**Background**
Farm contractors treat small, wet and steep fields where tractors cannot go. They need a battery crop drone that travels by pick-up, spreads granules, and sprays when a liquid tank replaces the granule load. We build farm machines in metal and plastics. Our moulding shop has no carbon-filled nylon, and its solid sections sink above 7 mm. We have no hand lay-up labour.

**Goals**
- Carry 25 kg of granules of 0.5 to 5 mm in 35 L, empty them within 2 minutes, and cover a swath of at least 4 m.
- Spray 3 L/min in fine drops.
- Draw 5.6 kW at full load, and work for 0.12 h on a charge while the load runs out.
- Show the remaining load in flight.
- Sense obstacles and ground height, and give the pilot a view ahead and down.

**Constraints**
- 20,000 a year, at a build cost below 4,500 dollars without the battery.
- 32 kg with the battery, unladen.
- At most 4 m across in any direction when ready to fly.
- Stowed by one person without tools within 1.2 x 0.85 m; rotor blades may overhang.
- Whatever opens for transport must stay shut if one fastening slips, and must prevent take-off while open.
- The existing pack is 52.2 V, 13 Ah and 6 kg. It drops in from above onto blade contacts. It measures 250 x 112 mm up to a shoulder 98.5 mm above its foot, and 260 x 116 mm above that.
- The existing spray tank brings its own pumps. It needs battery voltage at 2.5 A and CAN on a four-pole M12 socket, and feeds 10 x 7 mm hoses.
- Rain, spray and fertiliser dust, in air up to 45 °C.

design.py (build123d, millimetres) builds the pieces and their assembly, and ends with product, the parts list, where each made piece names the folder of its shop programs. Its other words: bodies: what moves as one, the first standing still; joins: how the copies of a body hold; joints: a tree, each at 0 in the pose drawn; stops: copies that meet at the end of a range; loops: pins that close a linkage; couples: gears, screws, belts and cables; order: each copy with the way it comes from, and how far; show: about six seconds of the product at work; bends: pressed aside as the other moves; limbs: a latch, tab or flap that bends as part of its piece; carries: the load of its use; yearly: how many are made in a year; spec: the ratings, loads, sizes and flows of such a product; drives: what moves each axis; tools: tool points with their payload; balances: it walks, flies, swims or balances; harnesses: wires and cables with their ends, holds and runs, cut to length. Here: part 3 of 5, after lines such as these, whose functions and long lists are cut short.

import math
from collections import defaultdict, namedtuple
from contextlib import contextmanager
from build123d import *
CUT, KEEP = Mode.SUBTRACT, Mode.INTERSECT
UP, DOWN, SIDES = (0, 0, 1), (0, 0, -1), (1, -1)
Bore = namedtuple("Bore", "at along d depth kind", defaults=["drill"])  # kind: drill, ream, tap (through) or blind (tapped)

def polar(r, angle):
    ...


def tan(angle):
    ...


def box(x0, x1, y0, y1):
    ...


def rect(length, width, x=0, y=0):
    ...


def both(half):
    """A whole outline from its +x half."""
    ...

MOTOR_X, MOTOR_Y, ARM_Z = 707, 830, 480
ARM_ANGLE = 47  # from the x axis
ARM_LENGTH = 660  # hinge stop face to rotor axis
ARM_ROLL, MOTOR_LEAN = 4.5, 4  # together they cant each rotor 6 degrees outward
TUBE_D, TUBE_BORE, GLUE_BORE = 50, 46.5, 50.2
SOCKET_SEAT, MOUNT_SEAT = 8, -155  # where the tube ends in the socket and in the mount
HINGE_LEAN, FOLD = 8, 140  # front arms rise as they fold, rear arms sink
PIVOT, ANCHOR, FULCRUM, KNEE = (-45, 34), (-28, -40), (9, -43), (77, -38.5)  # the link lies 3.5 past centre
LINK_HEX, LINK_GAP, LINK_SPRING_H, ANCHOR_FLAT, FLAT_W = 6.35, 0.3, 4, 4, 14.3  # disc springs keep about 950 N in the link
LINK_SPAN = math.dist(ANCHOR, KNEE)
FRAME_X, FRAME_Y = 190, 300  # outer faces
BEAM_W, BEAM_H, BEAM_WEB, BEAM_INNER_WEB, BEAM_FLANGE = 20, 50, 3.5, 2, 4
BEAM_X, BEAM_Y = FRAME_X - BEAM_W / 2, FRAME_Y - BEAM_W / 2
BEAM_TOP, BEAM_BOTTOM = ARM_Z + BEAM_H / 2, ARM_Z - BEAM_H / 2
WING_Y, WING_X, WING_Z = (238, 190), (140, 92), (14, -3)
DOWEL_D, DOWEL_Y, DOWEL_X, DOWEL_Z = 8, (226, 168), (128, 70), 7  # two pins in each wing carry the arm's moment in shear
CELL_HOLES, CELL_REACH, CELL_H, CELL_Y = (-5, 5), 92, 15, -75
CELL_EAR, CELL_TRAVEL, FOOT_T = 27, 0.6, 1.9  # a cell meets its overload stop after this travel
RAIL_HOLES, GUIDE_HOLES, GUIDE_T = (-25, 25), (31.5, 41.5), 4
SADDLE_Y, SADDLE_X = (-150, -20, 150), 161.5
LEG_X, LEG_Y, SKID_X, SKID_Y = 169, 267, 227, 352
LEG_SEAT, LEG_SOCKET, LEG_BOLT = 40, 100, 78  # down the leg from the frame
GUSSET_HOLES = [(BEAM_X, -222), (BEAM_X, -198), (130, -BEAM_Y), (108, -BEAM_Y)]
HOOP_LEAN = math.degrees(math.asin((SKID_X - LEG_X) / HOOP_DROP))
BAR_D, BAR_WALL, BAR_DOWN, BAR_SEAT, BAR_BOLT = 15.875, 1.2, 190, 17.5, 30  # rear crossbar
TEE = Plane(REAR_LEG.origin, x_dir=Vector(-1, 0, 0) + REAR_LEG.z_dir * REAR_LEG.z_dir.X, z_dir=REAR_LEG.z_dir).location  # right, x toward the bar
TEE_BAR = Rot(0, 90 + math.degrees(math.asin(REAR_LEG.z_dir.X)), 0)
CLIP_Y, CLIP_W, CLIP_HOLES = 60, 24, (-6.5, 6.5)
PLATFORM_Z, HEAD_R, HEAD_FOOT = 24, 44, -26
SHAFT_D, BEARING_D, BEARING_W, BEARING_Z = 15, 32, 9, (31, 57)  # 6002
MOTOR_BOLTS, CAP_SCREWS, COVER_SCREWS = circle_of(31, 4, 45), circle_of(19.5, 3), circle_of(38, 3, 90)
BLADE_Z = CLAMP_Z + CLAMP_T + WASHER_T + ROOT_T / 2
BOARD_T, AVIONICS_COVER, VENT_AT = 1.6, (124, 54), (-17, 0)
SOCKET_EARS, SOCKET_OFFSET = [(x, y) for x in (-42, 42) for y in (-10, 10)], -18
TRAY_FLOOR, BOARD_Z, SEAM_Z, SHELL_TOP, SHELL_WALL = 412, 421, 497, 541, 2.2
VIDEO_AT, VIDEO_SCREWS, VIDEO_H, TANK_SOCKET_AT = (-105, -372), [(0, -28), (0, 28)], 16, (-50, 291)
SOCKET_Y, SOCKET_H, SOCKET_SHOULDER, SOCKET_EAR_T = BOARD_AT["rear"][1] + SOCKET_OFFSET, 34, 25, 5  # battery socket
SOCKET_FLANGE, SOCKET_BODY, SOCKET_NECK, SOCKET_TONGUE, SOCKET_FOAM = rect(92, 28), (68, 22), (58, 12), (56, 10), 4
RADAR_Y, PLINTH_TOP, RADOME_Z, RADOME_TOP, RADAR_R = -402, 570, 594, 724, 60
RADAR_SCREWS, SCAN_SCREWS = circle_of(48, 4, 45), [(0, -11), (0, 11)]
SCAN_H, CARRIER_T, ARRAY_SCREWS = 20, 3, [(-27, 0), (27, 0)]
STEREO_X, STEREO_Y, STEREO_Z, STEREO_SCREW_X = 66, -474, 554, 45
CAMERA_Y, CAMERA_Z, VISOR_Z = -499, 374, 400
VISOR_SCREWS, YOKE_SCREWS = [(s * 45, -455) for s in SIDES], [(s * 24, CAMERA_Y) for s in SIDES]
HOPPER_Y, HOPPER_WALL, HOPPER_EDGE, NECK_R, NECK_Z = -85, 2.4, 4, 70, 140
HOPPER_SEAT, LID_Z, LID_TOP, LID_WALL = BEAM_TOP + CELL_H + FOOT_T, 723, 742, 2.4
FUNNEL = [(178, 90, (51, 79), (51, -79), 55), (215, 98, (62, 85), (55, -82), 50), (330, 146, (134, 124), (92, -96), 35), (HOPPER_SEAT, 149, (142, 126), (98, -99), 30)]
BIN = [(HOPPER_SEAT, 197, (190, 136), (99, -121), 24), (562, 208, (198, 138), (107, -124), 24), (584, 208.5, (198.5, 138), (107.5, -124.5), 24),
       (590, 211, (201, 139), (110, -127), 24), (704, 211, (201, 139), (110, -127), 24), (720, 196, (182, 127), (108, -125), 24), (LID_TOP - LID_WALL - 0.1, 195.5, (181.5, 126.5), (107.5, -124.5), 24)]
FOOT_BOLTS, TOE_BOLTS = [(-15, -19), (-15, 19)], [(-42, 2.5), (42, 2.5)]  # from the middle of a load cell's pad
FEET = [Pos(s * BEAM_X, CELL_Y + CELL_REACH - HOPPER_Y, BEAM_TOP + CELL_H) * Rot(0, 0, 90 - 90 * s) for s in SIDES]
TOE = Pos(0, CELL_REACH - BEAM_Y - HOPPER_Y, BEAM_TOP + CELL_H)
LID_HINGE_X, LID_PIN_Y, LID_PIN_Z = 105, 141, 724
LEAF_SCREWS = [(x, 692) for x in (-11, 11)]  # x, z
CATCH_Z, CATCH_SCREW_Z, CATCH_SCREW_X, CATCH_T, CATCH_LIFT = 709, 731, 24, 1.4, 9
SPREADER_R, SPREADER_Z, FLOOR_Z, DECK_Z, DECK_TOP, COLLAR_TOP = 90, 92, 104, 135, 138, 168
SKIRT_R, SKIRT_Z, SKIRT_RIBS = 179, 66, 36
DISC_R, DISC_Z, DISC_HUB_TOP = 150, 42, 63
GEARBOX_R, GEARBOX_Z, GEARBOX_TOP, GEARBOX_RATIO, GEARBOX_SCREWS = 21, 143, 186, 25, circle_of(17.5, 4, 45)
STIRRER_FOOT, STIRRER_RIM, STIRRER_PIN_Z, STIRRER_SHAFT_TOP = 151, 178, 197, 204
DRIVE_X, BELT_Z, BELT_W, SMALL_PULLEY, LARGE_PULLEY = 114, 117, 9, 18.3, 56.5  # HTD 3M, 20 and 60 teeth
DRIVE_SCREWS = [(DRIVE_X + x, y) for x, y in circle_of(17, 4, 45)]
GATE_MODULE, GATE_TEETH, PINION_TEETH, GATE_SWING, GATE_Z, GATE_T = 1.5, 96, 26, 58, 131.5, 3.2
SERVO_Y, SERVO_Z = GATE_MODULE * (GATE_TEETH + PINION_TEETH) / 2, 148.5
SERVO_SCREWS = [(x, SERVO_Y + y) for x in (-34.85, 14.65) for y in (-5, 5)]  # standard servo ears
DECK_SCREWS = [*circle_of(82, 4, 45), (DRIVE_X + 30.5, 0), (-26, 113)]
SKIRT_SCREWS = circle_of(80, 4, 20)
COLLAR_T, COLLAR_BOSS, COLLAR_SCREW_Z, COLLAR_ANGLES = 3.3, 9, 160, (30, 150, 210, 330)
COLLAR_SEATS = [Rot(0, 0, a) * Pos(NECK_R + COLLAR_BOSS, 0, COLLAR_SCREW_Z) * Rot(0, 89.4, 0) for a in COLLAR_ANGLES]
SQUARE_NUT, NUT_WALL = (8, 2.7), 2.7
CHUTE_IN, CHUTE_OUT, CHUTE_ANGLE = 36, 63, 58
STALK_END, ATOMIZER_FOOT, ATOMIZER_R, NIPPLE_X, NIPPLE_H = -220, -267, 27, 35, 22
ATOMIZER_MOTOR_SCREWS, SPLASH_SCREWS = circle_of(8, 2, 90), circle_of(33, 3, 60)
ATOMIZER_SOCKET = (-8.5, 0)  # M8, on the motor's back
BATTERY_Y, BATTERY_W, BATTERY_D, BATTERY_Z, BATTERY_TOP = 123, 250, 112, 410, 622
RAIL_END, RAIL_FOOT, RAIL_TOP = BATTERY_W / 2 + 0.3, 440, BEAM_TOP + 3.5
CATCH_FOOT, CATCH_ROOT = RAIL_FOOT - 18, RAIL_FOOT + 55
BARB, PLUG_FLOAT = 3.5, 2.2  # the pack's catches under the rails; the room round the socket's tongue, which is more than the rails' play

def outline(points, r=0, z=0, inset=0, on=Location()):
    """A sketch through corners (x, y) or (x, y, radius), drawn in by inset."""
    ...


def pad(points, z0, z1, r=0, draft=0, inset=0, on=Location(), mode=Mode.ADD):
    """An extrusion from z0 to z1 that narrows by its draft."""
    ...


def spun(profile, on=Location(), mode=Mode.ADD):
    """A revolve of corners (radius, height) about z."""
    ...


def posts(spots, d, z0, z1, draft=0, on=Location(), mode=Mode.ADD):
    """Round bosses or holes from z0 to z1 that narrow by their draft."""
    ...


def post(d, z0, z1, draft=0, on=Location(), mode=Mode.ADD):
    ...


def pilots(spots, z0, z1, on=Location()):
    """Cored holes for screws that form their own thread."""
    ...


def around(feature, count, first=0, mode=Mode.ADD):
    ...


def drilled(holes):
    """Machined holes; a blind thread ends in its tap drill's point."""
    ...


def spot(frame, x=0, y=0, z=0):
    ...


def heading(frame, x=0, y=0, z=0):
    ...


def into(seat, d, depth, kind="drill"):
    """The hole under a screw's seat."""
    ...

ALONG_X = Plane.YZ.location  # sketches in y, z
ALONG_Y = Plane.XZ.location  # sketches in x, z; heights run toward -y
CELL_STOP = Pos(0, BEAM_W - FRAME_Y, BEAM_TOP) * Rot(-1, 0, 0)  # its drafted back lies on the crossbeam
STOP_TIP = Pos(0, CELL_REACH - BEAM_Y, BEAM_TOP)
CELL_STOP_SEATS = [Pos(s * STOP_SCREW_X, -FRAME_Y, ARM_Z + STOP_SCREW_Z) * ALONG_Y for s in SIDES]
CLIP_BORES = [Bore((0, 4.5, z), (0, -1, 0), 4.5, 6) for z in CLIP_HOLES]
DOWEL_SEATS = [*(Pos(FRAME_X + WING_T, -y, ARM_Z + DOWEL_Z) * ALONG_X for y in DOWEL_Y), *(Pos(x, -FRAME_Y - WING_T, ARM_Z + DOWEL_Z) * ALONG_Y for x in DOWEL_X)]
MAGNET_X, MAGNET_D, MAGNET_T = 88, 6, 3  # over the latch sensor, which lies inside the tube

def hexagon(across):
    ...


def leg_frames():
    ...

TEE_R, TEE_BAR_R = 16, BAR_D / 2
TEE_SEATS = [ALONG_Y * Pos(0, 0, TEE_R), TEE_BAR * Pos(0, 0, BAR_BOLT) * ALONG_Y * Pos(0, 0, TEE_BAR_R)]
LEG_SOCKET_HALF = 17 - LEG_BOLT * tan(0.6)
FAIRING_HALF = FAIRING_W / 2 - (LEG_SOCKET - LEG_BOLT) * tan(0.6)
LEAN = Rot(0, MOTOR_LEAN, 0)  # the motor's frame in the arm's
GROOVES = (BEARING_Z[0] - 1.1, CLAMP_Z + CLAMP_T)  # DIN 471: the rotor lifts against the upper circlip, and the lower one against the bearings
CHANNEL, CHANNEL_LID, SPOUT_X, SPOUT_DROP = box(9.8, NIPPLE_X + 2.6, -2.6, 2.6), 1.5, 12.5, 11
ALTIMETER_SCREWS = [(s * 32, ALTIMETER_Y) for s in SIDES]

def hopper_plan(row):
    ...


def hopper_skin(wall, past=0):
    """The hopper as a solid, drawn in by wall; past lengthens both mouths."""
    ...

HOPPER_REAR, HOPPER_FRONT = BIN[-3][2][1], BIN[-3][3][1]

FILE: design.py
HOPPER_HOLES = [
    *(into(seat * Pos(0, 0, -COLLAR_BOSS), 5.5, 4) for seat in COLLAR_SEATS),
    *(Bore(spot(plate, *p, FOOT_T), UP, 4.5, 4) for plate, bolts in ((FEET[0], FOOT_BOLTS), (FEET[1], FOOT_BOLTS), (TOE, TOE_BOLTS)) for p in bolts),
    *(Bore((s * LID_HINGE_X + x, HOPPER_REAR, z), (0, -1, 0), 4.5, 4) for s in SIDES for x, z in LEAF_SCREWS),
    Bore((0, HOPPER_FRONT, CATCH_Z), (0, 1, 0), 7, 4),
]


def make_hopper():
    with BuildPart() as hopper:
        add(hopper_skin(0))
        add(hopper_skin(HOPPER_WALL), mode=CUT)
        drilled(HOPPER_HOLES)
    return hopper.part


FOOT_PLAN = [(-24, -27, 5), (8, -27, 5), (CELL_EAR + 9, -8, 6), (CELL_EAR + 9, 8, 6), (8, 27, 5), (-24, 27, 5)]
TOE_PLAN = [(*p, 4) for p in box(-50, 50, -6, 10)]
FOOT_HOLES, TOE_HOLES = [*((p, 4.5) for p in FOOT_BOLTS), ((CELL_EAR, 0), 6.6)], [(p, 4.5) for p in TOE_BOLTS]


def flat_plate(plan, holes):
    with BuildPart() as plate:
        pad(plan, 0, FOOT_T)
        for at, d in holes:
            posts([at], d, 0, FOOT_T, mode=CUT)
    return plate.part


def make_hopper_foot():
    """Spreads a side cell's load under the ledge. A thumb screw holds it down on the cell's own pad, so the weighing stays true"""
    return flat_plate(FOOT_PLAN, FOOT_HOLES)


def make_hopper_toe():
    """Spreads the front cell's load under the ledge"""
    return flat_plate(TOE_PLAN, TOE_HOLES)


def make_hopper_guide():
    """Stands just clear of a rear corner of the funnel, and leads the hopper down onto its load cells"""
    with BuildPart() as guide:
        pad(box(120, FRAME_X - 2, GUIDE_HOLES[0] - 5, GUIDE_HOLES[1] + 5), 0, GUIDE_T / 2, 2, 1)
        pad(hopper_plan(FUNNEL[-1]), 0, GUIDE_T / 2, draft=-10, inset=-1.2, on=Pos(0, HOPPER_Y), mode=CUT)
        posts([(BEAM_X, y) for y in GUIDE_HOLES], 4.5, 0, GUIDE_T / 2, -1, mode=CUT)
        mirror(about=Plane.XY)
    return guide.part


LID_FRONT = BIN[-1][3][1] - 4
CATCH_SEAT = LID_FRONT - 3.2
LID_HOLES = [*(Bore((s * (LID_HINGE_X + 17), LID_PIN_Y, LID_PIN_Z), (-s, 0, 0), 4.2, 35) for s in SIDES), *(Bore((s * CATCH_SCREW_X, CATCH_SEAT, CATCH_SCREW_Z), (0, 1, 0), 3, 7, "tap") for s in SIDES)]


def make_hopper_lid(machined=True):
    """A raised rim round a sunk, ribbed window."""
    plan, top, w = hopper_plan(BIN[-1]), LID_TOP, LID_WALL
    with BuildPart() as lid:
        loft([outline(plan, z=LID_Z, inset=-4.1), outline(plan, z=top - 2, inset=-3.8), outline(plan, z=top, inset=-1.8)], ruled=True)
        loft([outline(plan, z=LID_Z, inset=-1.3), outline(plan, z=top - w, inset=-1)], ruled=True, mode=CUT)
        pad(plan, top - w, top - 8 - w, draft=30, inset=9)
        pad(plan, top, top - 8, draft=30, inset=10.3, mode=CUT)
        for x, length in ((-LID_HINGE_X, 70), (0, 130), (LID_HINGE_X, 70)):
            pad(rect(30, length, x, 105 - length / 2), top - 8.5, top - 6.8, 4, 20)
        for x in (s * LID_HINGE_X + side * 14.5 for s in SIDES for side in SIDES):
            pad(box(x - 2.1, x + 2.1, BIN[-1][2][1] + 2, LID_PIN_Y + 6), LID_Z, LID_PIN_Z + 7, 0.8, 0.6)
            pad(box(x - 2.1, x + 2.1, LID_PIN_Y - 6, LID_PIN_Y + 6), LID_Z, LID_PIN_Z - 5, 0.8, 0.6)
        pad(box(-30, 30, CATCH_SEAT, LID_FRONT + 1), LID_Z, CATCH_SCREW_Z + 6)
        if machined:
            drilled(LID_HOLES)
    return lid.part


LEAF_HOLES = [Bore((12, LID_PIN_Y, LID_PIN_Z), (-1, 0, 0), 4, 25)]


def make_lid_hinge(machined=True):
    with BuildPart() as leaf:
        pad(both([(17, 685), (17, 702), (12, 708), (12, LID_PIN_Z)]), -HOPPER_REAR, -HOPPER_REAR - 4, 2, 1, on=ALONG_Y)
        posts([(LID_PIN_Y, LID_PIN_Z)], 9, -12, 12, on=ALONG_X)
        posts([(LID_PIN_Y, LID_PIN_Z)], 3.7, 12, -12, 0.6, on=ALONG_X, mode=CUT)
        posts(LEAF_SCREWS, 4.5, -HOPPER_REAR, -HOPPER_REAR - 4, -1, on=ALONG_Y, mode=CUT)
        if machined:
            drilled(LEAF_HOLES)
    return leaf.part


def make_lid_catch():
    """A springy tab whose pip drops into a hole in the hopper's front."""
    face = -CATCH_SEAT
    with BuildPart() as catch:
        pad(both([(14, CATCH_Z - 4, 4), (16, CATCH_SCREW_Z - 5, 2), (30, CATCH_SCREW_Z - 5, 3), (30, CATCH_SCREW_Z + 5, 3)]), face, face + CATCH_T, draft=0.6, on=ALONG_Y)
        spun([(0, face + 1), (2.9, face + 1), (2.75, face - 6.6), (2, face - 7.1), (0, face - 7.1)], on=Pos(0, 0, CATCH_Z + 0.6) * ALONG_Y)
        posts([(s * CATCH_SCREW_X, CATCH_SCREW_Z) for s in SIDES], 3.4, face + 2, face, 1, on=ALONG_Y, mode=CUT)
    return catch.part


# Spreader

def spreader_plan():
    """Round, with a lobe for the disc's motor on the right and one for the gate's servo behind."""
    r = SPREADER_R
    return [(DRIVE_X + 35, -27, 18), (DRIVE_X + 35, 27, 18), (88, 27, 6), (74, 62, 50), (31, 88, 6), (31, 121, 12), (-50, 121, 12), (-50, 80, 6), (-r, 42, r - 15), (-r, -37.3, r - 1), (-37.3, -r, r - 1), (37.3, -r, r - 1), (77, -52, 45), (88, -27, 6)]


def chute_plan(angle=CHUTE_ANGLE):
    half = angle / 2
    return [(*polar(CHUTE_IN, 90 - half), 3), (*polar(CHUTE_OUT, 90 - half), 3), (0, CHUTE_OUT + 1, 50), (*polar(CHUTE_OUT, 90 + half), 3), (*polar(CHUTE_IN, 90 + half), 3), (0, CHUTE_IN + 1, 25)]


SEAT_D, SEAT_DEPTH, SEAT_CORED = 21.96, 7, 21.3  # 608 bearing, pressed in


def make_spreader_body(machined=True):
    """The belt case, with two chutes through it. One wall of each rises through the gate, which shuts against it and so carries no granules into the case."""
    floor = FLOOR_Z + 2.2
    with BuildPart() as body:
        pad(spreader_plan(), DECK_Z, FLOOR_Z, draft=1)
        pad(spreader_plan(), DECK_Z, floor, draft=1, inset=2.2, mode=CUT)
        spun([(85, FLOOR_Z + 1), (87.4, FLOOR_Z + 1), (87.2, SPREADER_Z), (85.2, SPREADER_Z)])
        around(pad(chute_plan(), FLOOR_Z + 1, GATE_Z - 0.1, draft=0.6, inset=-2.2, mode=Mode.PRIVATE), 2)
        around(pad(box(CHUTE_IN + 0.3, CHUTE_OUT - 0.3, 0.1, 2.6), FLOOR_Z + 1, DECK_Z - 0.1, 0.5, 0.6, mode=Mode.PRIVATE), 2, 90 + CHUTE_ANGLE / 2)
        around(pad(chute_plan(), GATE_Z, FLOOR_Z - 1, draft=-0.6, mode=Mode.PRIVATE), 2, mode=CUT)
        post(27.5, FLOOR_Z + 1, floor - 9.2, 1)
        post(SEAT_D if machined else SEAT_CORED, floor, floor - SEAT_DEPTH, mode=CUT)
        post(17, floor, floor - 10, 1, mode=CUT)
        posts(DECK_SCREWS, 7.2, FLOOR_Z + 1, DECK_Z, 0.6)
        pilots(DECK_SCREWS, DECK_Z, DECK_Z - 14)
        posts(DECK_SCREWS, 3.8, FLOOR_Z, DECK_Z - 16, 1.5, mode=CUT)
        posts(SKIRT_SCREWS, 7, FLOOR_Z + 1, SPREADER_Z, 1)
        pilots(SKIRT_SCREWS, SPREADER_Z, FLOOR_Z - 1)
    return body.part


DECK_HOLES = [into(seat, 5.3, COLLAR_BOSS + 1) for seat in COLLAR_SEATS]
O_RING = (19, 1.5)


def make_spreader_deck(machined=True):
    """The hopper's floor: a collar for its neck with four captive nuts, two outlets, and seats for bearing, gearbox, motor and servo."""
    with BuildPart() as deck:
        pad(spreader_plan(), DECK_Z, DECK_TOP, draft=0.8)
        spun([(NECK_R - 2.5, DECK_TOP - 1), (NECK_R + COLLAR_T + 0.2, DECK_TOP - 1), (NECK_R + COLLAR_T - 0.1, COLLAR_TOP), (NECK_R + 1.4, COLLAR_TOP), (NECK_R + 0.7, COLLAR_TOP - 2),
              (NECK_R + 0.4, NECK_Z - 0.1), (NECK_R - 2.4, NECK_Z - 0.1)])
        post(2 * GEARBOX_R + 6.4, DECK_TOP - 1, GEARBOX_Z, 3)
        post(2 * GEARBOX_R + 0.6, DECK_Z, GEARBOX_Z - 3, 2, mode=CUT)
        post(28, GEARBOX_Z - 2, GATE_Z, 0.6)
        spun(box(O_RING[0] / 2, O_RING[0] / 2 + 2.1, GEARBOX_Z - 1.15, GEARBOX_Z), mode=CUT)
        posts(GEARBOX_SCREWS, 3.3, GEARBOX_Z - 3, GEARBOX_Z, -1, mode=CUT)
        for boss in (Rot(0, 0, a) * Pos(NECK_R + COLLAR_BOSS, 0, COLLAR_SCREW_Z) for a in COLLAR_ANGLES):
            slot, foot, top = box(-NUT_WALL - SQUARE_NUT[1], -NUT_WALL, -SQUARE_NUT[0] / 2, SQUARE_NUT[0] / 2), DECK_Z - COLLAR_SCREW_Z, COLLAR_TOP - COLLAR_SCREW_Z
            pad(box(-7, 0, -6.4, 6.4), foot + 1, top, 1.5, 0.6, inset=(foot + 1) * tan(0.6), on=boss)
            pad(slot, -SQUARE_NUT[0] / 2, top, draft=-0.6, on=boss, mode=CUT)
            pad(slot, foot, -SQUARE_NUT[0] / 2 - 2, draft=0.6, on=boss, mode=CUT)
        post(SEAT_D if machined else SEAT_CORED, GATE_Z, GATE_Z + SEAT_DEPTH, mode=CUT)
        post(15, GATE_Z + SEAT_DEPTH, GEARBOX_Z, -1, mode=CUT)
        around(pad(chute_plan(CHUTE_ANGLE - 4), DECK_Z, DECK_TOP + 0.5, draft=-2, inset=0.5, mode=Mode.PRIVATE), 2, -2, mode=CUT)
        posts(SERVO_SCREWS, 6.4, DECK_TOP - 1, SERVO_Z - 2.5, 1)
        pilots(SERVO_SCREWS, SERVO_Z, DECK_TOP - 0.5)
        for spots, d in ((DECK_SCREWS, 3.3), ([(0, SERVO_Y)], 15)):
            posts(spots, d, DECK_Z, DECK_TOP, -1, mode=CUT)
        for at, d in (((DRIVE_X, 0), 22.3), *((screw, 3.3) for screw in DRIVE_SCREWS)):  # slots, to tension the belt
            pad(rect(d + 2, d, *at), DECK_Z, DECK_TOP, d / 2 - 0.1, -1, mode=CUT)
        if machined:
            drilled(DECK_HOLES)
    return deck.part


def tooth(teeth, z):
    """One involute tooth about +x, 20 degree pressure angle, thinned for backlash."""
    pitch = GATE_MODULE * teeth / 2
    base, root, tip = pitch * math.cos(math.radians(20)), pitch - 1.25 * GATE_MODULE - 0.3, pitch + GATE_MODULE
    unwound = lambda r: math.tan(a := math.acos(min(base / r, 1))) - a
    half = lambda r: math.degrees((math.pi * GATE_MODULE / 2 - 0.15) / (2 * pitch) + unwound(pitch) - unwound(r))
    right, left = ([Vector(*polar(r, s * half(r)), z) for r in (root + (tip - root) * k / 5 for k in range(6))] for s in (-1, 1))
    return Face(Wire([Edge.make_spline(right), Edge.make_line(right[-1], left[-1]), Edge.make_spline(left), Edge.make_line(left[0], right[0])]))


def make_hopper_gate():
    """A shutter with two windows and a toothed sector, drawn shut."""
    step = 360 / GATE_TEETH
    with BuildPart() as gate:
        spun(box(14.2, GATE_MODULE * (GATE_TEETH / 2 - 1.25), 0, GATE_T))
        extrude([Rot(0, 0, 90 + k * step) * tooth(GATE_TEETH, 0) for k in range(-2, round(GATE_SWING / step) + 3)], GATE_T, dir=UP)
        window = outline([(CHUTE_IN + 0.2, 0), (CHUTE_OUT - 0.2, 0), (CHUTE_OUT - 0.1, GATE_T), (CHUTE_IN + 0.1, GATE_T)], on=Rot(90, 0, 0))
        around(revolve(window, Axis.Z, GATE_SWING + 5.5, mode=Mode.PRIVATE), 2, 90 + CHUTE_ANGLE / 2, mode=CUT)
    return gate.part


def servo_spline(d):
    """The standard servo output of 25 teeth on 5.9."""
    return [polar(d / 2 - 0.25 * (k % 2), k * 7.2) for k in range(50)]


def make_gate_pinion():
    with BuildPart() as pinion:
        post(GATE_MODULE * (PINION_TEETH - 2.5), -1, GATE_T - 0.2)
        extrude([Rot(0, 0, -90 + (k + 0.5) * 360 / PINION_TEETH) * tooth(PINION_TEETH, -1) for k in range(PINION_TEETH)], GATE_T + 0.8, dir=UP)
        post(11, 0, 5, 1)
        pad(servo_spline(6), 5, 1.6, draft=0.55, mode=CUT)
        post(3.2, 2, -1, mode=CUT)
    return pinion.part


def make_spreader_guard():
    """The ribbed cone over the disc."""
    z, r = SPREADER_Z, SKIRT_R
    with BuildPart() as ribs:
        around(pad(box(100, r - 1.5, -1.1, 1.1), SKIRT_Z, z + 3, 0.7, 0.6, mode=Mode.PRIVATE), SKIRT_RIBS, 5)
        spun([(97, z - 1), (r, SKIRT_Z + 2), (r, SKIRT_Z + 5), (107, z - 0.3), (97, z - 0.3)], mode=KEEP)
    with BuildPart() as guard:
        spun([(72, z), (97, z), (r - 0.3, SKIRT_Z + 3, 2), (r, SKIRT_Z - 3), (r - 1.8, SKIRT_Z - 3), (r - 2, SKIRT_Z + 1.6), (96.7, z - 1.8), (71.9, z - 1.8)])
        add(ribs.part)
        posts(SKIRT_SCREWS, 3.3, z, z - 2, 1, mode=CUT)
    return guard.part


SPINDLE_FOOT, SPINDLE_TOP, SPINDLE_SHOULDERS, SPINDLE_FLAT = DISC_Z + 3, 156, (FLOOR_Z + 2.2, GATE_Z), 3
SPINDLE_FLATS = [(SPINDLE_FOOT, DISC_HUB_TOP - 2), (GEARBOX_Z, SPINDLE_TOP)]  # drive the disc and the stirrer's gearbox
SPINDLE_LEAD, SPINDLE_LEAD_ANGLE = 1.5, 30  # the top's cone runs past the flat, and leads into bearing and gearbox
STIRRER_HOLES = [Bore((0, 8, STIRRER_PIN_Z), (0, -1, 0), 2, 17)]


def make_spreader_disc():
    """Comes off by one screw from below."""
    z = DISC_Z
    with BuildPart() as disc:
        spun([(2.3, z), (DISC_R, z), (DISC_R - 0.1, z + 2.2), (8.2, z + 2.2, 1.5), (7.6, DISC_HUB_TOP), (4.2, DISC_HUB_TOP), (4.03, SPINDLE_FOOT), (2.25, SPINDLE_FOOT)])
        pad(box(SPINDLE_FLAT + 0.03, 5, -3.5, 3.5), SPINDLE_FOOT, DISC_HUB_TOP - 3, draft=0.5)
        around(pad([(24, -1.2), (DISC_R - 3, -17.2), (DISC_R - 2.7, -14.8), (24.3, 1.2)], z + 1, z + 18, 0.8, 0.8, mode=Mode.PRIVATE), 6)
    return disc.part


def make_stirrer(machined=True):
    """A cap over the gearbox's shaft seal, with two fingers that keep the granules from bridging. They turn at 52 rpm, 13 above the outlets."""
    r, under, top = GEARBOX_R + 1, GEARBOX_TOP + 1, STIRRER_SHAFT_TOP
    with BuildPart() as stirrer:
        spun([(r, STIRRER_RIM), (r + 2.4, STIRRER_RIM), (r + 2.2, under + 2.4, 2), (8, under + 3, 1), (7.6, top + 2.5, 3), (0, top + 2.5), (0, top), (4.03, top), (4.2, under), (r - 0.2, under)])
        around(pad(box(r + 0.8, 48, -2.2, 2.2), STIRRER_RIM, under + 1, 1, 1, mode=Mode.PRIVATE), 2)
        around(pad(box(36, 48, -2.2, 2.2), STIRRER_RIM, STIRRER_FOOT, 1, 1, mode=Mode.PRIVATE), 2)
        if machined:
            drilled(STIRRER_HOLES)
    return stirrer.part


SPINDLE_PROFILE = [(0, SPINDLE_FOOT), (3.5, SPINDLE_FOOT), (4, SPINDLE_FOOT + 0.5), (4, SPINDLE_SHOULDERS[0]), (5, SPINDLE_SHOULDERS[0]), (5, SPINDLE_SHOULDERS[1]), (4, SPINDLE_SHOULDERS[1]),
                   (4, SPINDLE_TOP - SPINDLE_LEAD / tan(SPINDLE_LEAD_ANGLE)), (4 - SPINDLE_LEAD, SPINDLE_TOP), (0, SPINDLE_TOP)]
PULLEY_PIN_Z, SET_SCREW_Z = 111, 113
SPINDLE_HOLES = [Bore((0, 5, PULLEY_PIN_Z), (0, -1, 0), 3, 11), Bore((0, 0, SPINDLE_FOOT), UP, 4, 8, "blind")]


def make_spreader_spindle():
    with BuildPart() as spindle:
        spun(SPINDLE_PROFILE)
        for z0, z1 in SPINDLE_FLATS:
            pad(box(SPINDLE_FLAT, 5, -4, 4), z0, z1, mode=CUT)
        drilled(SPINDLE_HOLES)
    return spindle.part


# Bought units, to their outer sizes

def make_large_pulley():
    with BuildPart() as pulley:
        spun([(5, BELT_Z - 10), (8, BELT_Z - 10), (8, BELT_Z - 1), (LARGE_PULLEY / 2, BELT_Z - 1), (LARGE_PULLEY / 2, BELT_Z + BELT_W + 1), (5, BELT_Z + BELT_W + 1)])
        posts([(0, PULLEY_PIN_Z)], 3, -9, 9, on=ALONG_Y, mode=CUT)
    return pulley.part


def make_small_pulley():
    r, low, high = SMALL_PULLEY / 2, BELT_Z - 0.5, BELT_Z + BELT_W + 0.5
    with BuildPart() as pulley:
        spun([(3, low - 6), (7, low - 6), (7, low - 1), (10.9, low - 1), (10.9, low), (r, low), (r, high), (10.9, high), (10.9, high + 1), (3, high + 1)])
        pad(box(2.5, 3.2, -2, 2), low - 6, high + 1)  # D bore
        posts([(0, SET_SCREW_Z)], 3, 2, 8, on=ALONG_X, mode=CUT)
    return pulley.part


def make_belt():
    with BuildPart() as belt:
        for grow, mode in ((1.3, Mode.ADD), (0, CUT)):
            large, small = LARGE_PULLEY / 2 + grow, SMALL_PULLEY / 2 + grow
            angle = math.degrees(math.acos((large - small) / DRIVE_X))
            (ax, ay), (bx, by) = polar(large, angle), polar(small, angle)
            with BuildSketch(Plane.XY.offset(BELT_Z)):
                with BuildLine():
                    ThreePointArc((ax, ay), (-large, 0), (ax, -ay))
                    Line((ax, -ay), (DRIVE_X + bx, -by))
                    ThreePointArc((DRIVE_X + bx, -by), (DRIVE_X + small, 0), (DRIVE_X + bx, by))
                    Line((DRIVE_X + bx, by), (ax, ay))
                make_face()
            extrude(amount=BELT_W, mode=mode)
    return belt.part


def make_spreader_motor():
    with BuildPart() as motor:
        spun([(3.2, -2), (11, -2), (11, 0), (25, 0), (25, 38, 3), (0, 38), (0, 10), (3.2, 10)])
        posts([(x - DRIVE_X, y) for x, y in DRIVE_SCREWS], 3, 0, 6, mode=CUT)
    return motor.part


def make_spreader_motor_shaft():
    with BuildPart() as shaft:
        post(6, 10, -28)
        pad(box(2.5, 4, -3, 3), -28, -8, mode=CUT)
    return shaft.part


def make_stirrer_gearbox():
    with BuildPart() as case:
        spun([(6.1, GEARBOX_Z - 2), (7.45, GEARBOX_Z - 2), (7.45, GEARBOX_Z), (GEARBOX_R, GEARBOX_Z), (GEARBOX_R, GEARBOX_TOP, 1.5), (4.03, GEARBOX_TOP), (4.03, SPINDLE_TOP + 8), (6.1, SPINDLE_TOP + 8)])
        posts(GEARBOX_SCREWS, 3, GEARBOX_Z, GEARBOX_Z + 7, mode=CUT)
    return case.part


def make_gearbox_input():
    with BuildPart() as sun:
        spun(box(4.02, 6, GEARBOX_Z + 0.5, SPINDLE_TOP))
        pad(box(SPINDLE_FLAT + 0.02, 4.5, -3, 3), GEARBOX_Z + 0.5, SPINDLE_TOP)  # D bore
    return sun.part


def make_gearbox_output():
    with BuildPart() as shaft:
        post(12, SPINDLE_TOP + 0.5, SPINDLE_TOP + 7.9)
        post(8, SPINDLE_TOP + 1, STIRRER_SHAFT_TOP)
        drilled(STIRRER_HOLES)
    return shaft.part


def make_o_ring(bore, cord):
    with BuildPart() as ring:
        Torus((bore + cord) / 2, cord / 2)
    return ring.part


def make_gate_servo():
    with BuildPart() as case:
        pad(rect(40.4, 20, -10.1), -26.7, 10, 1)
        pad(rect(54.5, 20, -10.1), 0, 2.5, 1.6)
        posts([(x, y - SERVO_Y) for x, y in SERVO_SCREWS], 3.4, 0, 2.5, mode=CUT)
        post(13, 10, 11.6)
        post(6.3, 11.6, 9.6, mode=CUT)
    return case.part


def make_gate_servo_output():
    with BuildPart() as output:
        pad(servo_spline(5.9), 9.6, 15.4)
        post(3, 15.4, 10.6, mode=CUT)
    return output.part


ATOMIZER_MOTOR_H = 36
ATOMIZER_SHOULDER = STALK_END - 2.5 - ATOMIZER_FOOT + SPOUT_DROP  # under the motor's mounting face


def make_atomizer_motor():
    with BuildPart() as motor:
        spun([(0, 0), (17.5, 0), (17.5, -ATOMIZER_MOTOR_H, 2), (4.1, -ATOMIZER_MOTOR_H), (4.1, -20), (0, -20)])
        posts(ATOMIZER_MOTOR_SCREWS, 3, 0, -5, mode=CUT)
        posts([ATOMIZER_SOCKET], 8, 0, -7, mode=CUT)
    return motor.part


def make_atomizer_shaft():
    with BuildPart() as shaft:
        post(8, -20, -ATOMIZER_SHOULDER)
        post(5, -ATOMIZER_SHOULDER, -ATOMIZER_SHOULDER - 13)
        pad(box(2, 3, -2, 2), -ATOMIZER_SHOULDER, -ATOMIZER_SHOULDER - 13, mode=CUT)
    return shaft.part


def make_scan_motor():
    with BuildPart() as motor:
        spun([(0, 0), (18, 0), (18, 7), (6, 7), (6, 13), (0, 13)])
        posts(SCAN_SCREWS, 3, 0, 5.5, mode=CUT)
    return motor.part


def make_scan_rotor():
    with BuildPart() as rotor:
        spun([(6.05, 7.5), (18, 7.5), (18, SCAN_H, 1), (0, SCAN_H), (0, 13), (6.05, 13)])
        posts(SCAN_SCREWS, 3, SCAN_H, SCAN_H - 6.5, mode=CUT)
    return rotor.part


def make_radar_array():
    with BuildPart() as array:
        pad(rect(84, 11), 0, 92, 2)
        posts(ARRAY_SCREWS, 3, 0, 7, mode=CUT)
    return array.part


def make_altimeter():
    with BuildPart() as radar:
        pad(rect(84, 56), 0, -24, 9, 6)
        posts([(x, 0) for x, _ in ALTIMETER_SCREWS], 3, 0, -7, mode=CUT)
    return radar.part


def make_stereo_camera():
    eyes = [(s * STEREO_X, 0) for s in SIDES]
    with BuildPart() as camera:
        pad(rect(140, 11), -8, 2, 2)
        posts(eyes, 15, -5, 19, on=ALONG_Y)
        posts(eyes, 10, 19, 17, 40, on=ALONG_Y, mode=CUT)
        posts([(s * STEREO_SCREW_X, 0) for s in SIDES], 3.3, -8, 2, mode=CUT)
        posts([(s * STEREO_SCREW_X, 0) for s in SIDES], 7, -8, -0.5, mode=CUT)
    return camera.part


def make_camera_yoke():
    """The gimbal's fixed part, with the tilt motor in its left ear."""
    top = VISOR_Z - CAMERA_Z
    with BuildPart() as yoke:
        pad(box(-33, 33, -12, 42), top, top - 3, 4)
        for x0, x1 in ((-33, -17.5), (17.5, 30)):
            pad([(-13, -14, 12), (13, -14, 12), (10, top - 1), (-10, top - 1)], x0, x1, on=ALONG_X)
        post(22, -33, -38, 15, on=ALONG_X)
        post(8.1, -22, 22, on=ALONG_X, mode=CUT)
        posts([(x, 0) for x, _ in YOKE_SCREWS], 3, top, top - 7, mode=CUT)
    return yoke.part


def make_pilot_camera():
    with BuildPart() as camera:
        pad(rect(30, 30), -17, 17, 8, on=ALONG_X)
        post(8, -22, 22, on=ALONG_X)
        spun([(0, 14), (12.5, 14), (12, 19), (10, 19), (9.5, 17.5), (0, 18.5)], on=ALONG_Y)
    return camera.part


CELL_EARS = [(s * CELL_EAR, CELL_REACH) for s in SIDES]


def make_load_cell():
    """A bending beam along +y. Its free end has a tapped load pad above and an overload heel below."""
    tip, top = CELL_REACH + 8, CELL_H - 1
    with BuildPart() as cell:
        pad([(-10, 0), (10, 0), (10, 2), (tip - 14, 2), (tip - 14, CELL_TRAVEL), (tip, CELL_TRAVEL), (tip, top), (14, top), (11, 8), (-10, 8)], -8, 8, on=ALONG_X)
        posts([(45, 8), (52, 8), (59, 8)], 8.5, -8, 8, on=ALONG_X, mode=CUT)
        pad(rect(2 * CELL_EAR + 10, 16, 0, CELL_REACH), CELL_H - 8, CELL_H, 3)
        posts(CELL_EARS, 5, CELL_H - 8, CELL_H, mode=CUT)
        posts([(0, y) for y in CELL_HOLES], 4.3, 0, 8, mode=CUT)
    return cell.part


def make_video_link():
    """Encoder and transmitter, with its two dipoles."""
    with BuildPart() as link:
        pad(rect(40, 46), 0, VIDEO_H, 3)
        pad(rect(10, 66), 0, BOARD_T, 4)
        posts(VIDEO_SCREWS, 3.2, 0, BOARD_T, mode=CUT)
        posts([(-14, -17), (-14, 17)], 6, VIDEO_H, VIDEO_H + 60, 0.5)
    return link.part


def make_tank_socket():
    """With its cap screwed on."""
    with BuildPart() as part:
        spun([(0, 10), (6, 10), (6, 0), (9, 0), (9, -4), (7.5, -4), (7.5, -18, 2), (0, -18)])
    return part.part


def make_latch_sensor():
    with BuildPart() as sensor:
        pad(rect(14, 12), 0, -6, 1.5)
        post(3, 0, -5.5, mode=CUT)
    return sensor.part


def make_latch_magnet():
    with BuildPart() as magnet:
        post(MAGNET_D, 0, MAGNET_T)
    return magnet.part


def antenna(profile):
    with BuildPart() as part:
        spun([(0, -10), (5, -10), (5, 0), *profile])
    return part.part


def make_gnss_antenna():
    return antenna([(16, 0), (16, 12), (14.5, 14), (13.5, 62, 5), (0, 62)])


def make_radio_antenna():
    return antenna([(8, 0), (8, 14), (6, 18), (5, 95, 3), (0, 95)])


def make_battery():
    half, depth, plug = BATTERY_W / 2, BATTERY_D / 2, SOCKET_Y - BATTERY_Y
    mouth = BOARD_Z + BOARD_T + SOCKET_H
    with BuildPart() as battery:
        pad(rect(BATTERY_W, BATTERY_D), BATTERY_Z, RAIL_TOP, 6)
        pad(rect(BATTERY_W + 10, BATTERY_D + 4), RAIL_TOP, BATTERY_TOP, 10)
        chamfer(battery.edges().group_by(Axis.Z)[-1], 6)
        pad([(-75, BATTERY_TOP), (-62, BATTERY_TOP + 42, 14), (62, BATTERY_TOP + 42, 14), (75, BATTERY_TOP), (58, BATTERY_TOP), (50, BATTERY_TOP + 28, 6), (-50, BATTERY_TOP + 28, 6), (-58, BATTERY_TOP)], -11, 11, on=ALONG_Y)
        for k in range(-5, 6):  # cooling channels
            pad(rect(8, 6, 20 * k, -depth - 1), BATTERY_Z, BATTERY_TOP - 20, mode=CUT)
        pad(box(-36, 36, depth - 5, plug + 12), mouth + 1.5, BATTERY_TOP - 50, 4)
        pad(rect(*SOCKET_TONGUE, 0, plug), mouth, mouth + 18, 1, inset=-PLUG_FLOAT, mode=CUT)
        pad(rect(*SOCKET_TONGUE, 0, plug), mouth + 5, mouth, 1, -30, inset=-PLUG_FLOAT, mode=CUT)  # lead-in
        for s in SIDES:  # for the catches
            pad(rect(14, 42, s * half), CATCH_FOOT - 2, CATCH_ROOT, mode=CUT)
    return battery.part


def make_battery_catch():
    """A bent strip that springs out under a rail; squeezing the pack's handle draws it in."""
    face, tip, t = BATTERY_W / 2 - 0.3, RAIL_END + BARB, 0.7
    with BuildPart() as catch:
        pad([(face, CATCH_FOOT), (tip, RAIL_FOOT - 3), (tip, RAIL_FOOT), (face, RAIL_FOOT), (face, CATCH_ROOT),
             (face - t, CATCH_ROOT), (face - t, RAIL_FOOT - t), (tip - t, RAIL_FOOT - t), (tip - t, RAIL_FOOT - 3), (face - t, CATCH_FOOT)], -20, 20, on=ALONG_Y)
    return catch.part


def make_battery_socket():
    """Its flange is screwed through the board to the tray, so that the solder carries no force."""
    with BuildPart() as socket:
        pad(SOCKET_FLANGE, 0, SOCKET_EAR_T, 3)
        posts(SOCKET_EARS, 3.2, 0, SOCKET_EAR_T, mode=CUT)
        pad(rect(*SOCKET_BODY), 0, SOCKET_SHOULDER, 3)
        pad(rect(*SOCKET_NECK), SOCKET_SHOULDER, SOCKET_H, 2)
        pad(rect(*SOCKET_TONGUE), SOCKET_H, SOCKET_H + 16, 1, 1)
    return socket.part


def make_thermal_pad():
    with BuildPart() as part:
        pad(rect(32, 36), 0, 1, 2)
    return part.part


def make_grommet():
    with BuildPart() as grommet:
        spun([(3, -2), (13, -2, 1), (13, 0), (9.95, 0), (9.95, SHELL_WALL), (13, SHELL_WALL), (13, SHELL_WALL + 2, 1), (3, SHELL_WALL + 2)])
    return grommet.part


def make_circlip():
    with BuildPart() as ring:
        posts([(0, 0.45)], 17.8, 0, 1)
        pad(rect(10, 5, 0, -7.6), 0, 1, 1)
        post(14.3, 0, 1, mode=CUT)
        pad(rect(3.3, 8, 0, -9), 0, 1, mode=CUT)
        posts([(s * 3.3, -8.4) for s in SIDES], 1.7, 0, 1, mode=CUT)
    return ring.part


def make_link_spring():
    """Two packs of three nested discs, rim to rim."""
    h = LINK_SPRING_H
    with BuildPart() as stack:
        spun([(2.1, 0), (2.8, 0), (6, 0.2), (6, h - 0.2), (2.8, h), (2.1, h), (2.1, h / 2 + 0.2), (5.4, h / 2), (2.1, h / 2 - 0.2)])
    return stack.part


def make_blade_spring():
    """At its free height."""
    with BuildPart() as spring:
        spun([(7.15, 0), (11.85, -0.5), (11.85, -0.9), (7.15, -0.4)])
    return spring.part


def make_vent_membrane():
    with BuildPart() as membrane:
        post(10, 0, 0.3)
    return membrane.part


def make_thumb_screw():
    with BuildPart() as screw:
        spun([(0, -12), (1.9, -12), (2.5, -11.4), (2.5, 0), (5, 0), (5, 7.5, 1), (10, 7.5, 0.5), (10, 11.5, 0.5), (0, 11.5)])
    return screw.part


def make_square_nut():
    across, high = SQUARE_NUT
    with BuildPart() as nut:
        pad(rect(across, across), 0, high)
        post(5, 0, high, mode=CUT)
    return nut.part


def make_blind_rivet(seat_r):
    grip = seat_r - TUBE_BORE / 2 + 0.2
    with BuildPart() as rivet:
        spun([(1, 1.2), (3, 1), (4, 0), (2, 0), (2, -grip), (2.8, -grip - 0.3), (2.4, -grip - 2.5), (1, -grip - 2.5)])
    return rivet.part


def make_pin(d, length):
    with BuildPart() as pin:
        post(d, 0, length)
        chamfer(pin.edges().filter_by(GeomType.CIRCLE), d / 10)
    return pin.part


def make_cap_screw(d, length):
    head, key = {3: (5.5, 2.5), 4: (7, 3), 5: (8.5, 4)}[d]
    with BuildPart() as screw:
        spun([(0, -length), (0.38 * d, -length), (d / 2, 0.12 * d - length), (d / 2, 0), (head / 2, 0), (head / 2, 0.9 * d), (0.45 * head, d), (0, d)])
        pad(hexagon(key), d, 0.45 * d, mode=CUT)
    return screw.part

def make_button_screw(d, length):
    head, key = {3: (5.7, 2), 4: (7.6, 2.5), 8: (14, 5)}[d]
    with BuildPart() as screw:
        spun([(0, -length), (0.38 * d, -length), (d / 2, 0.12 * d - length), (d / 2, 0), (head / 2, 0), (head / 2, 0.2 * d, 0.2 * d), (0.25 * head, 0.55 * d), (0, 0.55 * d)])
        pad(hexagon(key), 0.55 * d, 0.2 * d, mode=CUT)
    return screw.part


def make_set_screw(d, length):
    with BuildPart() as screw:
        spun([(0, -length), (0.38 * d, -length), (d / 2, 0.12 * d - length), (d / 2, 0), (0, 0)])
        pad(hexagon(d / 2), 0, -d / 2, mode=CUT)
    return screw.part


def make_tapping_screw(d, length):
    with BuildPart() as screw:
        spun([(0, -length), (0.1 * d, -length), (d / 2, 0.8 * d - length), (d / 2, 0), (0.95 * d, 0), (0.95 * d, 0.48 * d), (0.62 * d, 0.83 * d), (0, 0.83 * d)])
        for turn in (0, 90):
            pad(rect(d, 0.22 * d), 0.83 * d, 0.38 * d, on=Rot(0, 0, turn), mode=CUT)
    return screw.part


LOCK_NUTS, THIN_NUTS = {4: (7, 3.2, 5), 5: (8, 4.7, 6.2)}, {4: (7, 2, 0), 10: (16, 5, 0), 12: (17, 4, 0)}  # across flats, height, height over the collar


def make_nut(d, sizes=LOCK_NUTS):
    across, high, collar = sizes[d]
    with BuildPart() as nut:
        pad(hexagon(across), 0, high)
        if collar:
            post(0.94 * across, high, collar, 16)
        post(d, 0, high + collar, mode=CUT)
    return nut.part


# Fitting: each call places a copy, gives it to a body and notes its step in the order of assembly
# Every screw in a metal thread is tightened and locked with threadlocker; thumb screws have a nylon patch

PLACES, BODIES, JOINS, JOINTS, LOOPS, DRIVES, STOPS, BENDS = defaultdict(list), defaultdict(list, frame=[]), [], [], [], [], [], []
ORDER, LIMBS = [], []
benches = [ORDER]


def fit(piece, places, body="frame", way=None, travel=40, join=None, along_with=False, **other_way):
    """Copies come in along their own z unless a way is given; join is (copy, kind); along_with adds them to the last step."""
    names, last = [], None
    for place in places if isinstance(places, list) else [places]:
        PLACES[piece].append(place)
        names.append(f"{piece}-{len(PLACES[piece])}")
        BODIES[body].append(names[-1])
        if join:
            JOINS.append([names[-1], *join])
        coming = [round(v, 5) for v in way or heading(place, z=1)]
        if along_with or coming == last:
            benches[-1][-1]["put"].append(names[-1])
        else:
            benches[-1].append({"put": [names[-1]], **(other_way or {"from": coming, "travel": travel} if benches[-1] else {})})
        last = coming
    return names if isinstance(places, list) else names[0]


@contextmanager
def group(name, way=None, travel=60, **more):
    benches.append([])
    yield
    steps = benches.pop()
    benches[-1] += [{"group": name, "steps": steps}, {"put": [f"@{name}"], **({"from": [round(v, 5) for v in way], "travel": travel} if way else {}), **more}]


OVER = Rot(180, 0, 0)


def from_above(frame, spots, z):
    return [frame * Pos(x, y, z) for x, y in spots]


def from_below(frame, spots, z):
    return [frame * Pos(x, y, z) * OVER for x, y in spots]


def bolt(screw, seat, grip, body="frame", **nut_way):
    fit(screw, seat, body, travel=50)
    fit("Lock nut M4", seat * Pos(0, 0, -grip) * OVER, body, travel=14, **nut_way)


def bearing(size, place, fixed, turning, way, shaft, join=None):
    fit(f"Bearing {size} outer ring", place, fixed, way, 50, join)
    fit(f"Bearing {size} inner ring", place, turning, join=(shaft, "press"), along_with=True)  # a push fit with retaining compound


def hinge(name, on, moves, frame, **more):
    JOINTS.append({"name": name, "type": "hinge", "on": on, "moves": moves, "at": spot(frame), "axis": heading(frame, z=1), **more})


def drive(joint, by, rated, peak, speed):
    DRIVES.append({"joint": joint, "by": by, "rated": rated, "peak": peak, "speed": speed})


WORLD, HALF_TURN = Location(), Rot(0, 0, 180)
END_OVER = Pos(0, 0, 2 * ARM_Z) * OVER  # a rear hinge is a front hinge upside down
Arm = namedtuple("Arm", "name side end hand hinge frame motor hub rotor_angle blade_angles")


def arm_at(name, side, end, rotor_angle, blade_angles):
    bearing_angle = lambda e: e * (90 - side * (90 - ARM_ANGLE))
    front = Pos(side * MOTOR_X, -MOTOR_Y, ARM_Z) * Rot(0, 0, bearing_angle(-1)) * Pos(-ARM_LENGTH, 0, 0) * Rot(0, HINGE_LEAN, 0) * (WORLD if side > 0 else OVER)
    frame = Pos(side * MOTOR_X, end * MOTOR_Y, ARM_Z) * Rot(0, 0, bearing_angle(end)) * Rot(side * end * ARM_ROLL, 0, 0)
    turn = rotor_angle - bearing_angle(end)
    return Arm(name, side, end, "right" if side > 0 else "left", front if end < 0 else END_OVER * front, frame, frame * LEAN, frame * LEAN * Rot(0, 0, turn), turn, blade_angles)


ARMS = [arm_at("front right", 1, -1, 92, (-5, 4)), arm_at("rear right", 1, 1, 25, (0, 1)), arm_at("front left", -1, -1, -11, (-4, 1)), arm_at("rear left", -1, 1, 36, (8, -6))]
HOPPER = Pos(0, HOPPER_Y, 0)
RADAR = Pos(0, RADAR_Y, RADOME_Z)
CAMERA = Pos(0, CAMERA_Y, CAMERA_Z)
VIDEO = Pos(*VIDEO_AT, BOARD_Z)
CELLS = [Pos(0, -BEAM_Y, BEAM_TOP), *(Pos(s * BEAM_X, CELL_Y, BEAM_TOP) for s in SIDES)]
BUSH_X = (-ARM_LENGTH + 150, MOUNT_SEAT - 45)
LINK = Pos(*ANCHOR) * Rot(0, 0, math.degrees(math.atan2(KNEE[1] - ANCHOR[1], KNEE[0] - ANCHOR[0])))


def tube_piece(arm):
    return "Arm tube CCW" if arm.side * arm.end > 0 else "Arm tube CW"


def tube_of(arm):
    return f"{tube_piece(arm)}-{1 + (arm.side < 0)}"


def lever_swing():
    """How far the latch lever has turned on its arm when that is folded."""
    pivot, fulcrum, knee = (Vector(*p) for p in (PIVOT, FULCRUM, KNEE))
    reach, crank = pivot + (Vector(*ANCHOR) - pivot).rotate(Axis.Z, -FOLD) - fulcrum, knee - fulcrum
    apart = math.acos((reach.length**2 + crank.length**2 - LINK_SPAN**2) / (2 * reach.length * crank.length))
    return round(360 + math.degrees(math.atan2(crank.Y, crank.X) - math.atan2(reach.Y, reach.X) - apart), 1)


def fit_frame():
    fit("Crossbeam", Pos(0, -BEAM_Y, ARM_Z) * Rot(0, 0, -90))
    for arm in ARMS:
        if arm.name == "rear right":
            fit("Side beam right", Pos(BEAM_X, 0, ARM_Z), way=UP, travel=80)
        fit(f"Hinge root {arm.hand}", arm.hinge, way=(arm.side, arm.end, 0), travel=60)
        if arm.name == "rear right":
            fit("Crossbeam", END_OVER * PLACES["Crossbeam"][0], way=UP, travel=80)
    fit("Side beam left", Pos(-BEAM_X, 0, ARM_Z), way=UP, travel=80)
    for arm in ARMS:
        heights = [ARM_Z - arm.end * z for z in WING_Z]
        fit("Cap screw M5x12", [Pos(arm.side * (FRAME_X - BEAM_WEB), arm.end * y, z) * Rot(0, -arm.side * 90, 0) for y in WING_Y for z in heights])
        fit("Cap screw M5x12", [Pos(arm.side * x, arm.end * (FRAME_Y - BEAM_WEB), z) * Rot(arm.end * 90, 0, 0) for x in WING_X for z in heights])
        for seat in DOWEL_SEATS:
            (x, y, _), (u, v, _) = spot(seat), heading(seat, z=1)
            corner = Plane((arm.side * x, -arm.end * y, ARM_Z - arm.end * DOWEL_Z), z_dir=(arm.side * u, -arm.end * v, 0))
            fit("Frame pin", corner.offset(-12).location, travel=15, join=(f"Hinge root {arm.hand}-{1 + (arm.end > 0)}", "press"))
    fit("Cell stop", CELL_STOP, way=(0, 1, 0))
    fit("Cap screw M4x25", CELL_STOP_SEATS)
    fit("Stop screw", STOP_TIP * Pos(0, 0, -6) * OVER, travel=20)
    for cell in CELLS:
        fit("Load cell", cell)
        fit("Cap screw M4x14", from_above(cell, [(0, y) for y in CELL_HOLES], 8))
    for s, turn in zip(SIDES, (WORLD, HALF_TURN)):
        fit("Hopper guide", Pos(0, 0, BEAM_TOP + GUIDE_T / 2) * Rot(0, 90 - 90 * s, 0), way=UP)
        fit("Cap screw M4x8", from_above(WORLD, [(s * BEAM_X, y) for y in GUIDE_HOLES], BEAM_TOP + GUIDE_T))
        saddles = [turn * Pos(FRAME_X - BEAM_W + 0.02, s * y, ARM_Z) * ALONG_Y for y in SADDLE_Y]
        fit("Cable saddle", saddles, way=(-s, 0, 0))
        fit("Tapping screw 2.9x9.5", [saddle * Pos(-2.45, -15, 0) * Rot(0, -90, 0) for saddle in saddles])
        for k, flip in enumerate((WORLD, END_OVER)):
            clip = flip * turn * Pos(BEAM_X, s * CLIP_Y, BEAM_TOP) * ALONG_Y
            BENDS.append([fit("Arm clip", clip, way=heading(clip, y=1)), tube_of(ARMS[1 - s + k])])
            fit("Cap screw M4x10", [clip * Pos(hole.at) * Rot(-90, 0, 0) for hole in CLIP_BORES])


def fit_landing_gear():
    across = lambda v: Vector(-v.X, v.Y, v.Z)
    right = Plane(TEE)
    tees = {1: TEE, -1: Plane(across(right.origin), x_dir=across(right.x_dir), z_dir=across(right.z_dir)).location}
    with group("landing gear", DOWN, 80):
        for s, hand, other in ((1, "right", "left"), (-1, "left", "right")):
            hoop = Pos(s * LEG_X, 0, BEAM_BOTTOM) * Rot(0, -s * HOOP_LEAN, 0)
            front, rear = (hoop * leg for leg in leg_frames())
            with group(f"{hand} hoop", (-1, 0, 0) if s < 0 else None):
                fit(f"Landing hoop {hand}", hoop)
                fit("Leg tee", tees[s], travel=BAR_DOWN)
                bolt("Cap screw M4x40", tees[s] * TEE_SEATS[0], 2 * TEE_R)
                fit("Leg fairing", front, travel=80)
                for piece, leg in ((hand, front), (other, rear * HALF_TURN)):
                    fit(f"Leg socket {piece}", leg, travel=80)
                for screw, leg, half in (("Cap screw M4x55", front, FAIRING_HALF + 0.03), ("Cap screw M4x40", rear, LEG_SOCKET_HALF + 0.03)):
                    bolt(screw, leg * Pos(s * half, 0, -LEG_BOLT) * Rot(0, s * 90, 0), 2 * half)
            if s > 0:
                fit("Leg crossbar", TEE * TEE_BAR * Pos(0, 0, BAR_SEAT))
            bolt("Cap screw M4x25", tees[s] * TEE_SEATS[1], 2 * TEE_BAR_R)
    fit("Cap screw M4x10", from_below(WORLD, [(a * x, b * y) for a in SIDES for b in SIDES for x, y in GUSSET_HOLES], BEAM_BOTTOM - 4), travel=14)


def fit_motor(arm):
    m, fixed, turning = arm.motor, f"{arm.name} arm", f"{arm.name} rotor"
    up, down, shaft = heading(m, z=1), heading(m, z=-1), f"Motor shaft-{ARMS.index(arm) + 1}"
    with group(f"{arm.name} motor", up):
        base = fit("Motor base", m, fixed)
        stator = fit("Stator", m, fixed, travel=50, join=(base, "glue"))
        bearing(6002, m * Pos(0, 0, BEARING_Z[1]), fixed, turning, down, shaft)
        with group(f"{arm.name} bell", up):  # a tube anvil in the open hub backs the upper inner ring
            bell = fit("Motor bell", arm.hub, turning)
            fit("Motor shaft", m, turning, down, join=(bell, "press"))
            magnets = fit("Magnet ring", m, turning, down, 60, (bell, "glue"))
        fit("Bearing spacer", m * Pos(0, 0, BEARING_Z[0] + BEARING_W), fixed, down)
        bearing(6002, m * Pos(0, 0, BEARING_Z[0]), fixed, turning, down, shaft)  # pressed to depth by both rings, with the shaft's top on the anvil
        fit("Circlip", m * Pos(0, 0, GROOVES[0] + 0.05), turning, down, 15)
        fit("Bearing cap", m, fixed, down)
        fit("Button screw M3x6", from_below(m, CAP_SCREWS, PLATFORM_Z - 2.5), fixed)
    fit("Cap screw M5x12", from_below(m, MOTOR_BOLTS, PLATFORM_Z - 4), fixed, travel=60)
    hinge(turning, fixed, turning, m * Pos(0, 0, BLADE_Z))
    drive(turning, [stator, magnets], 9, 18, 15000)
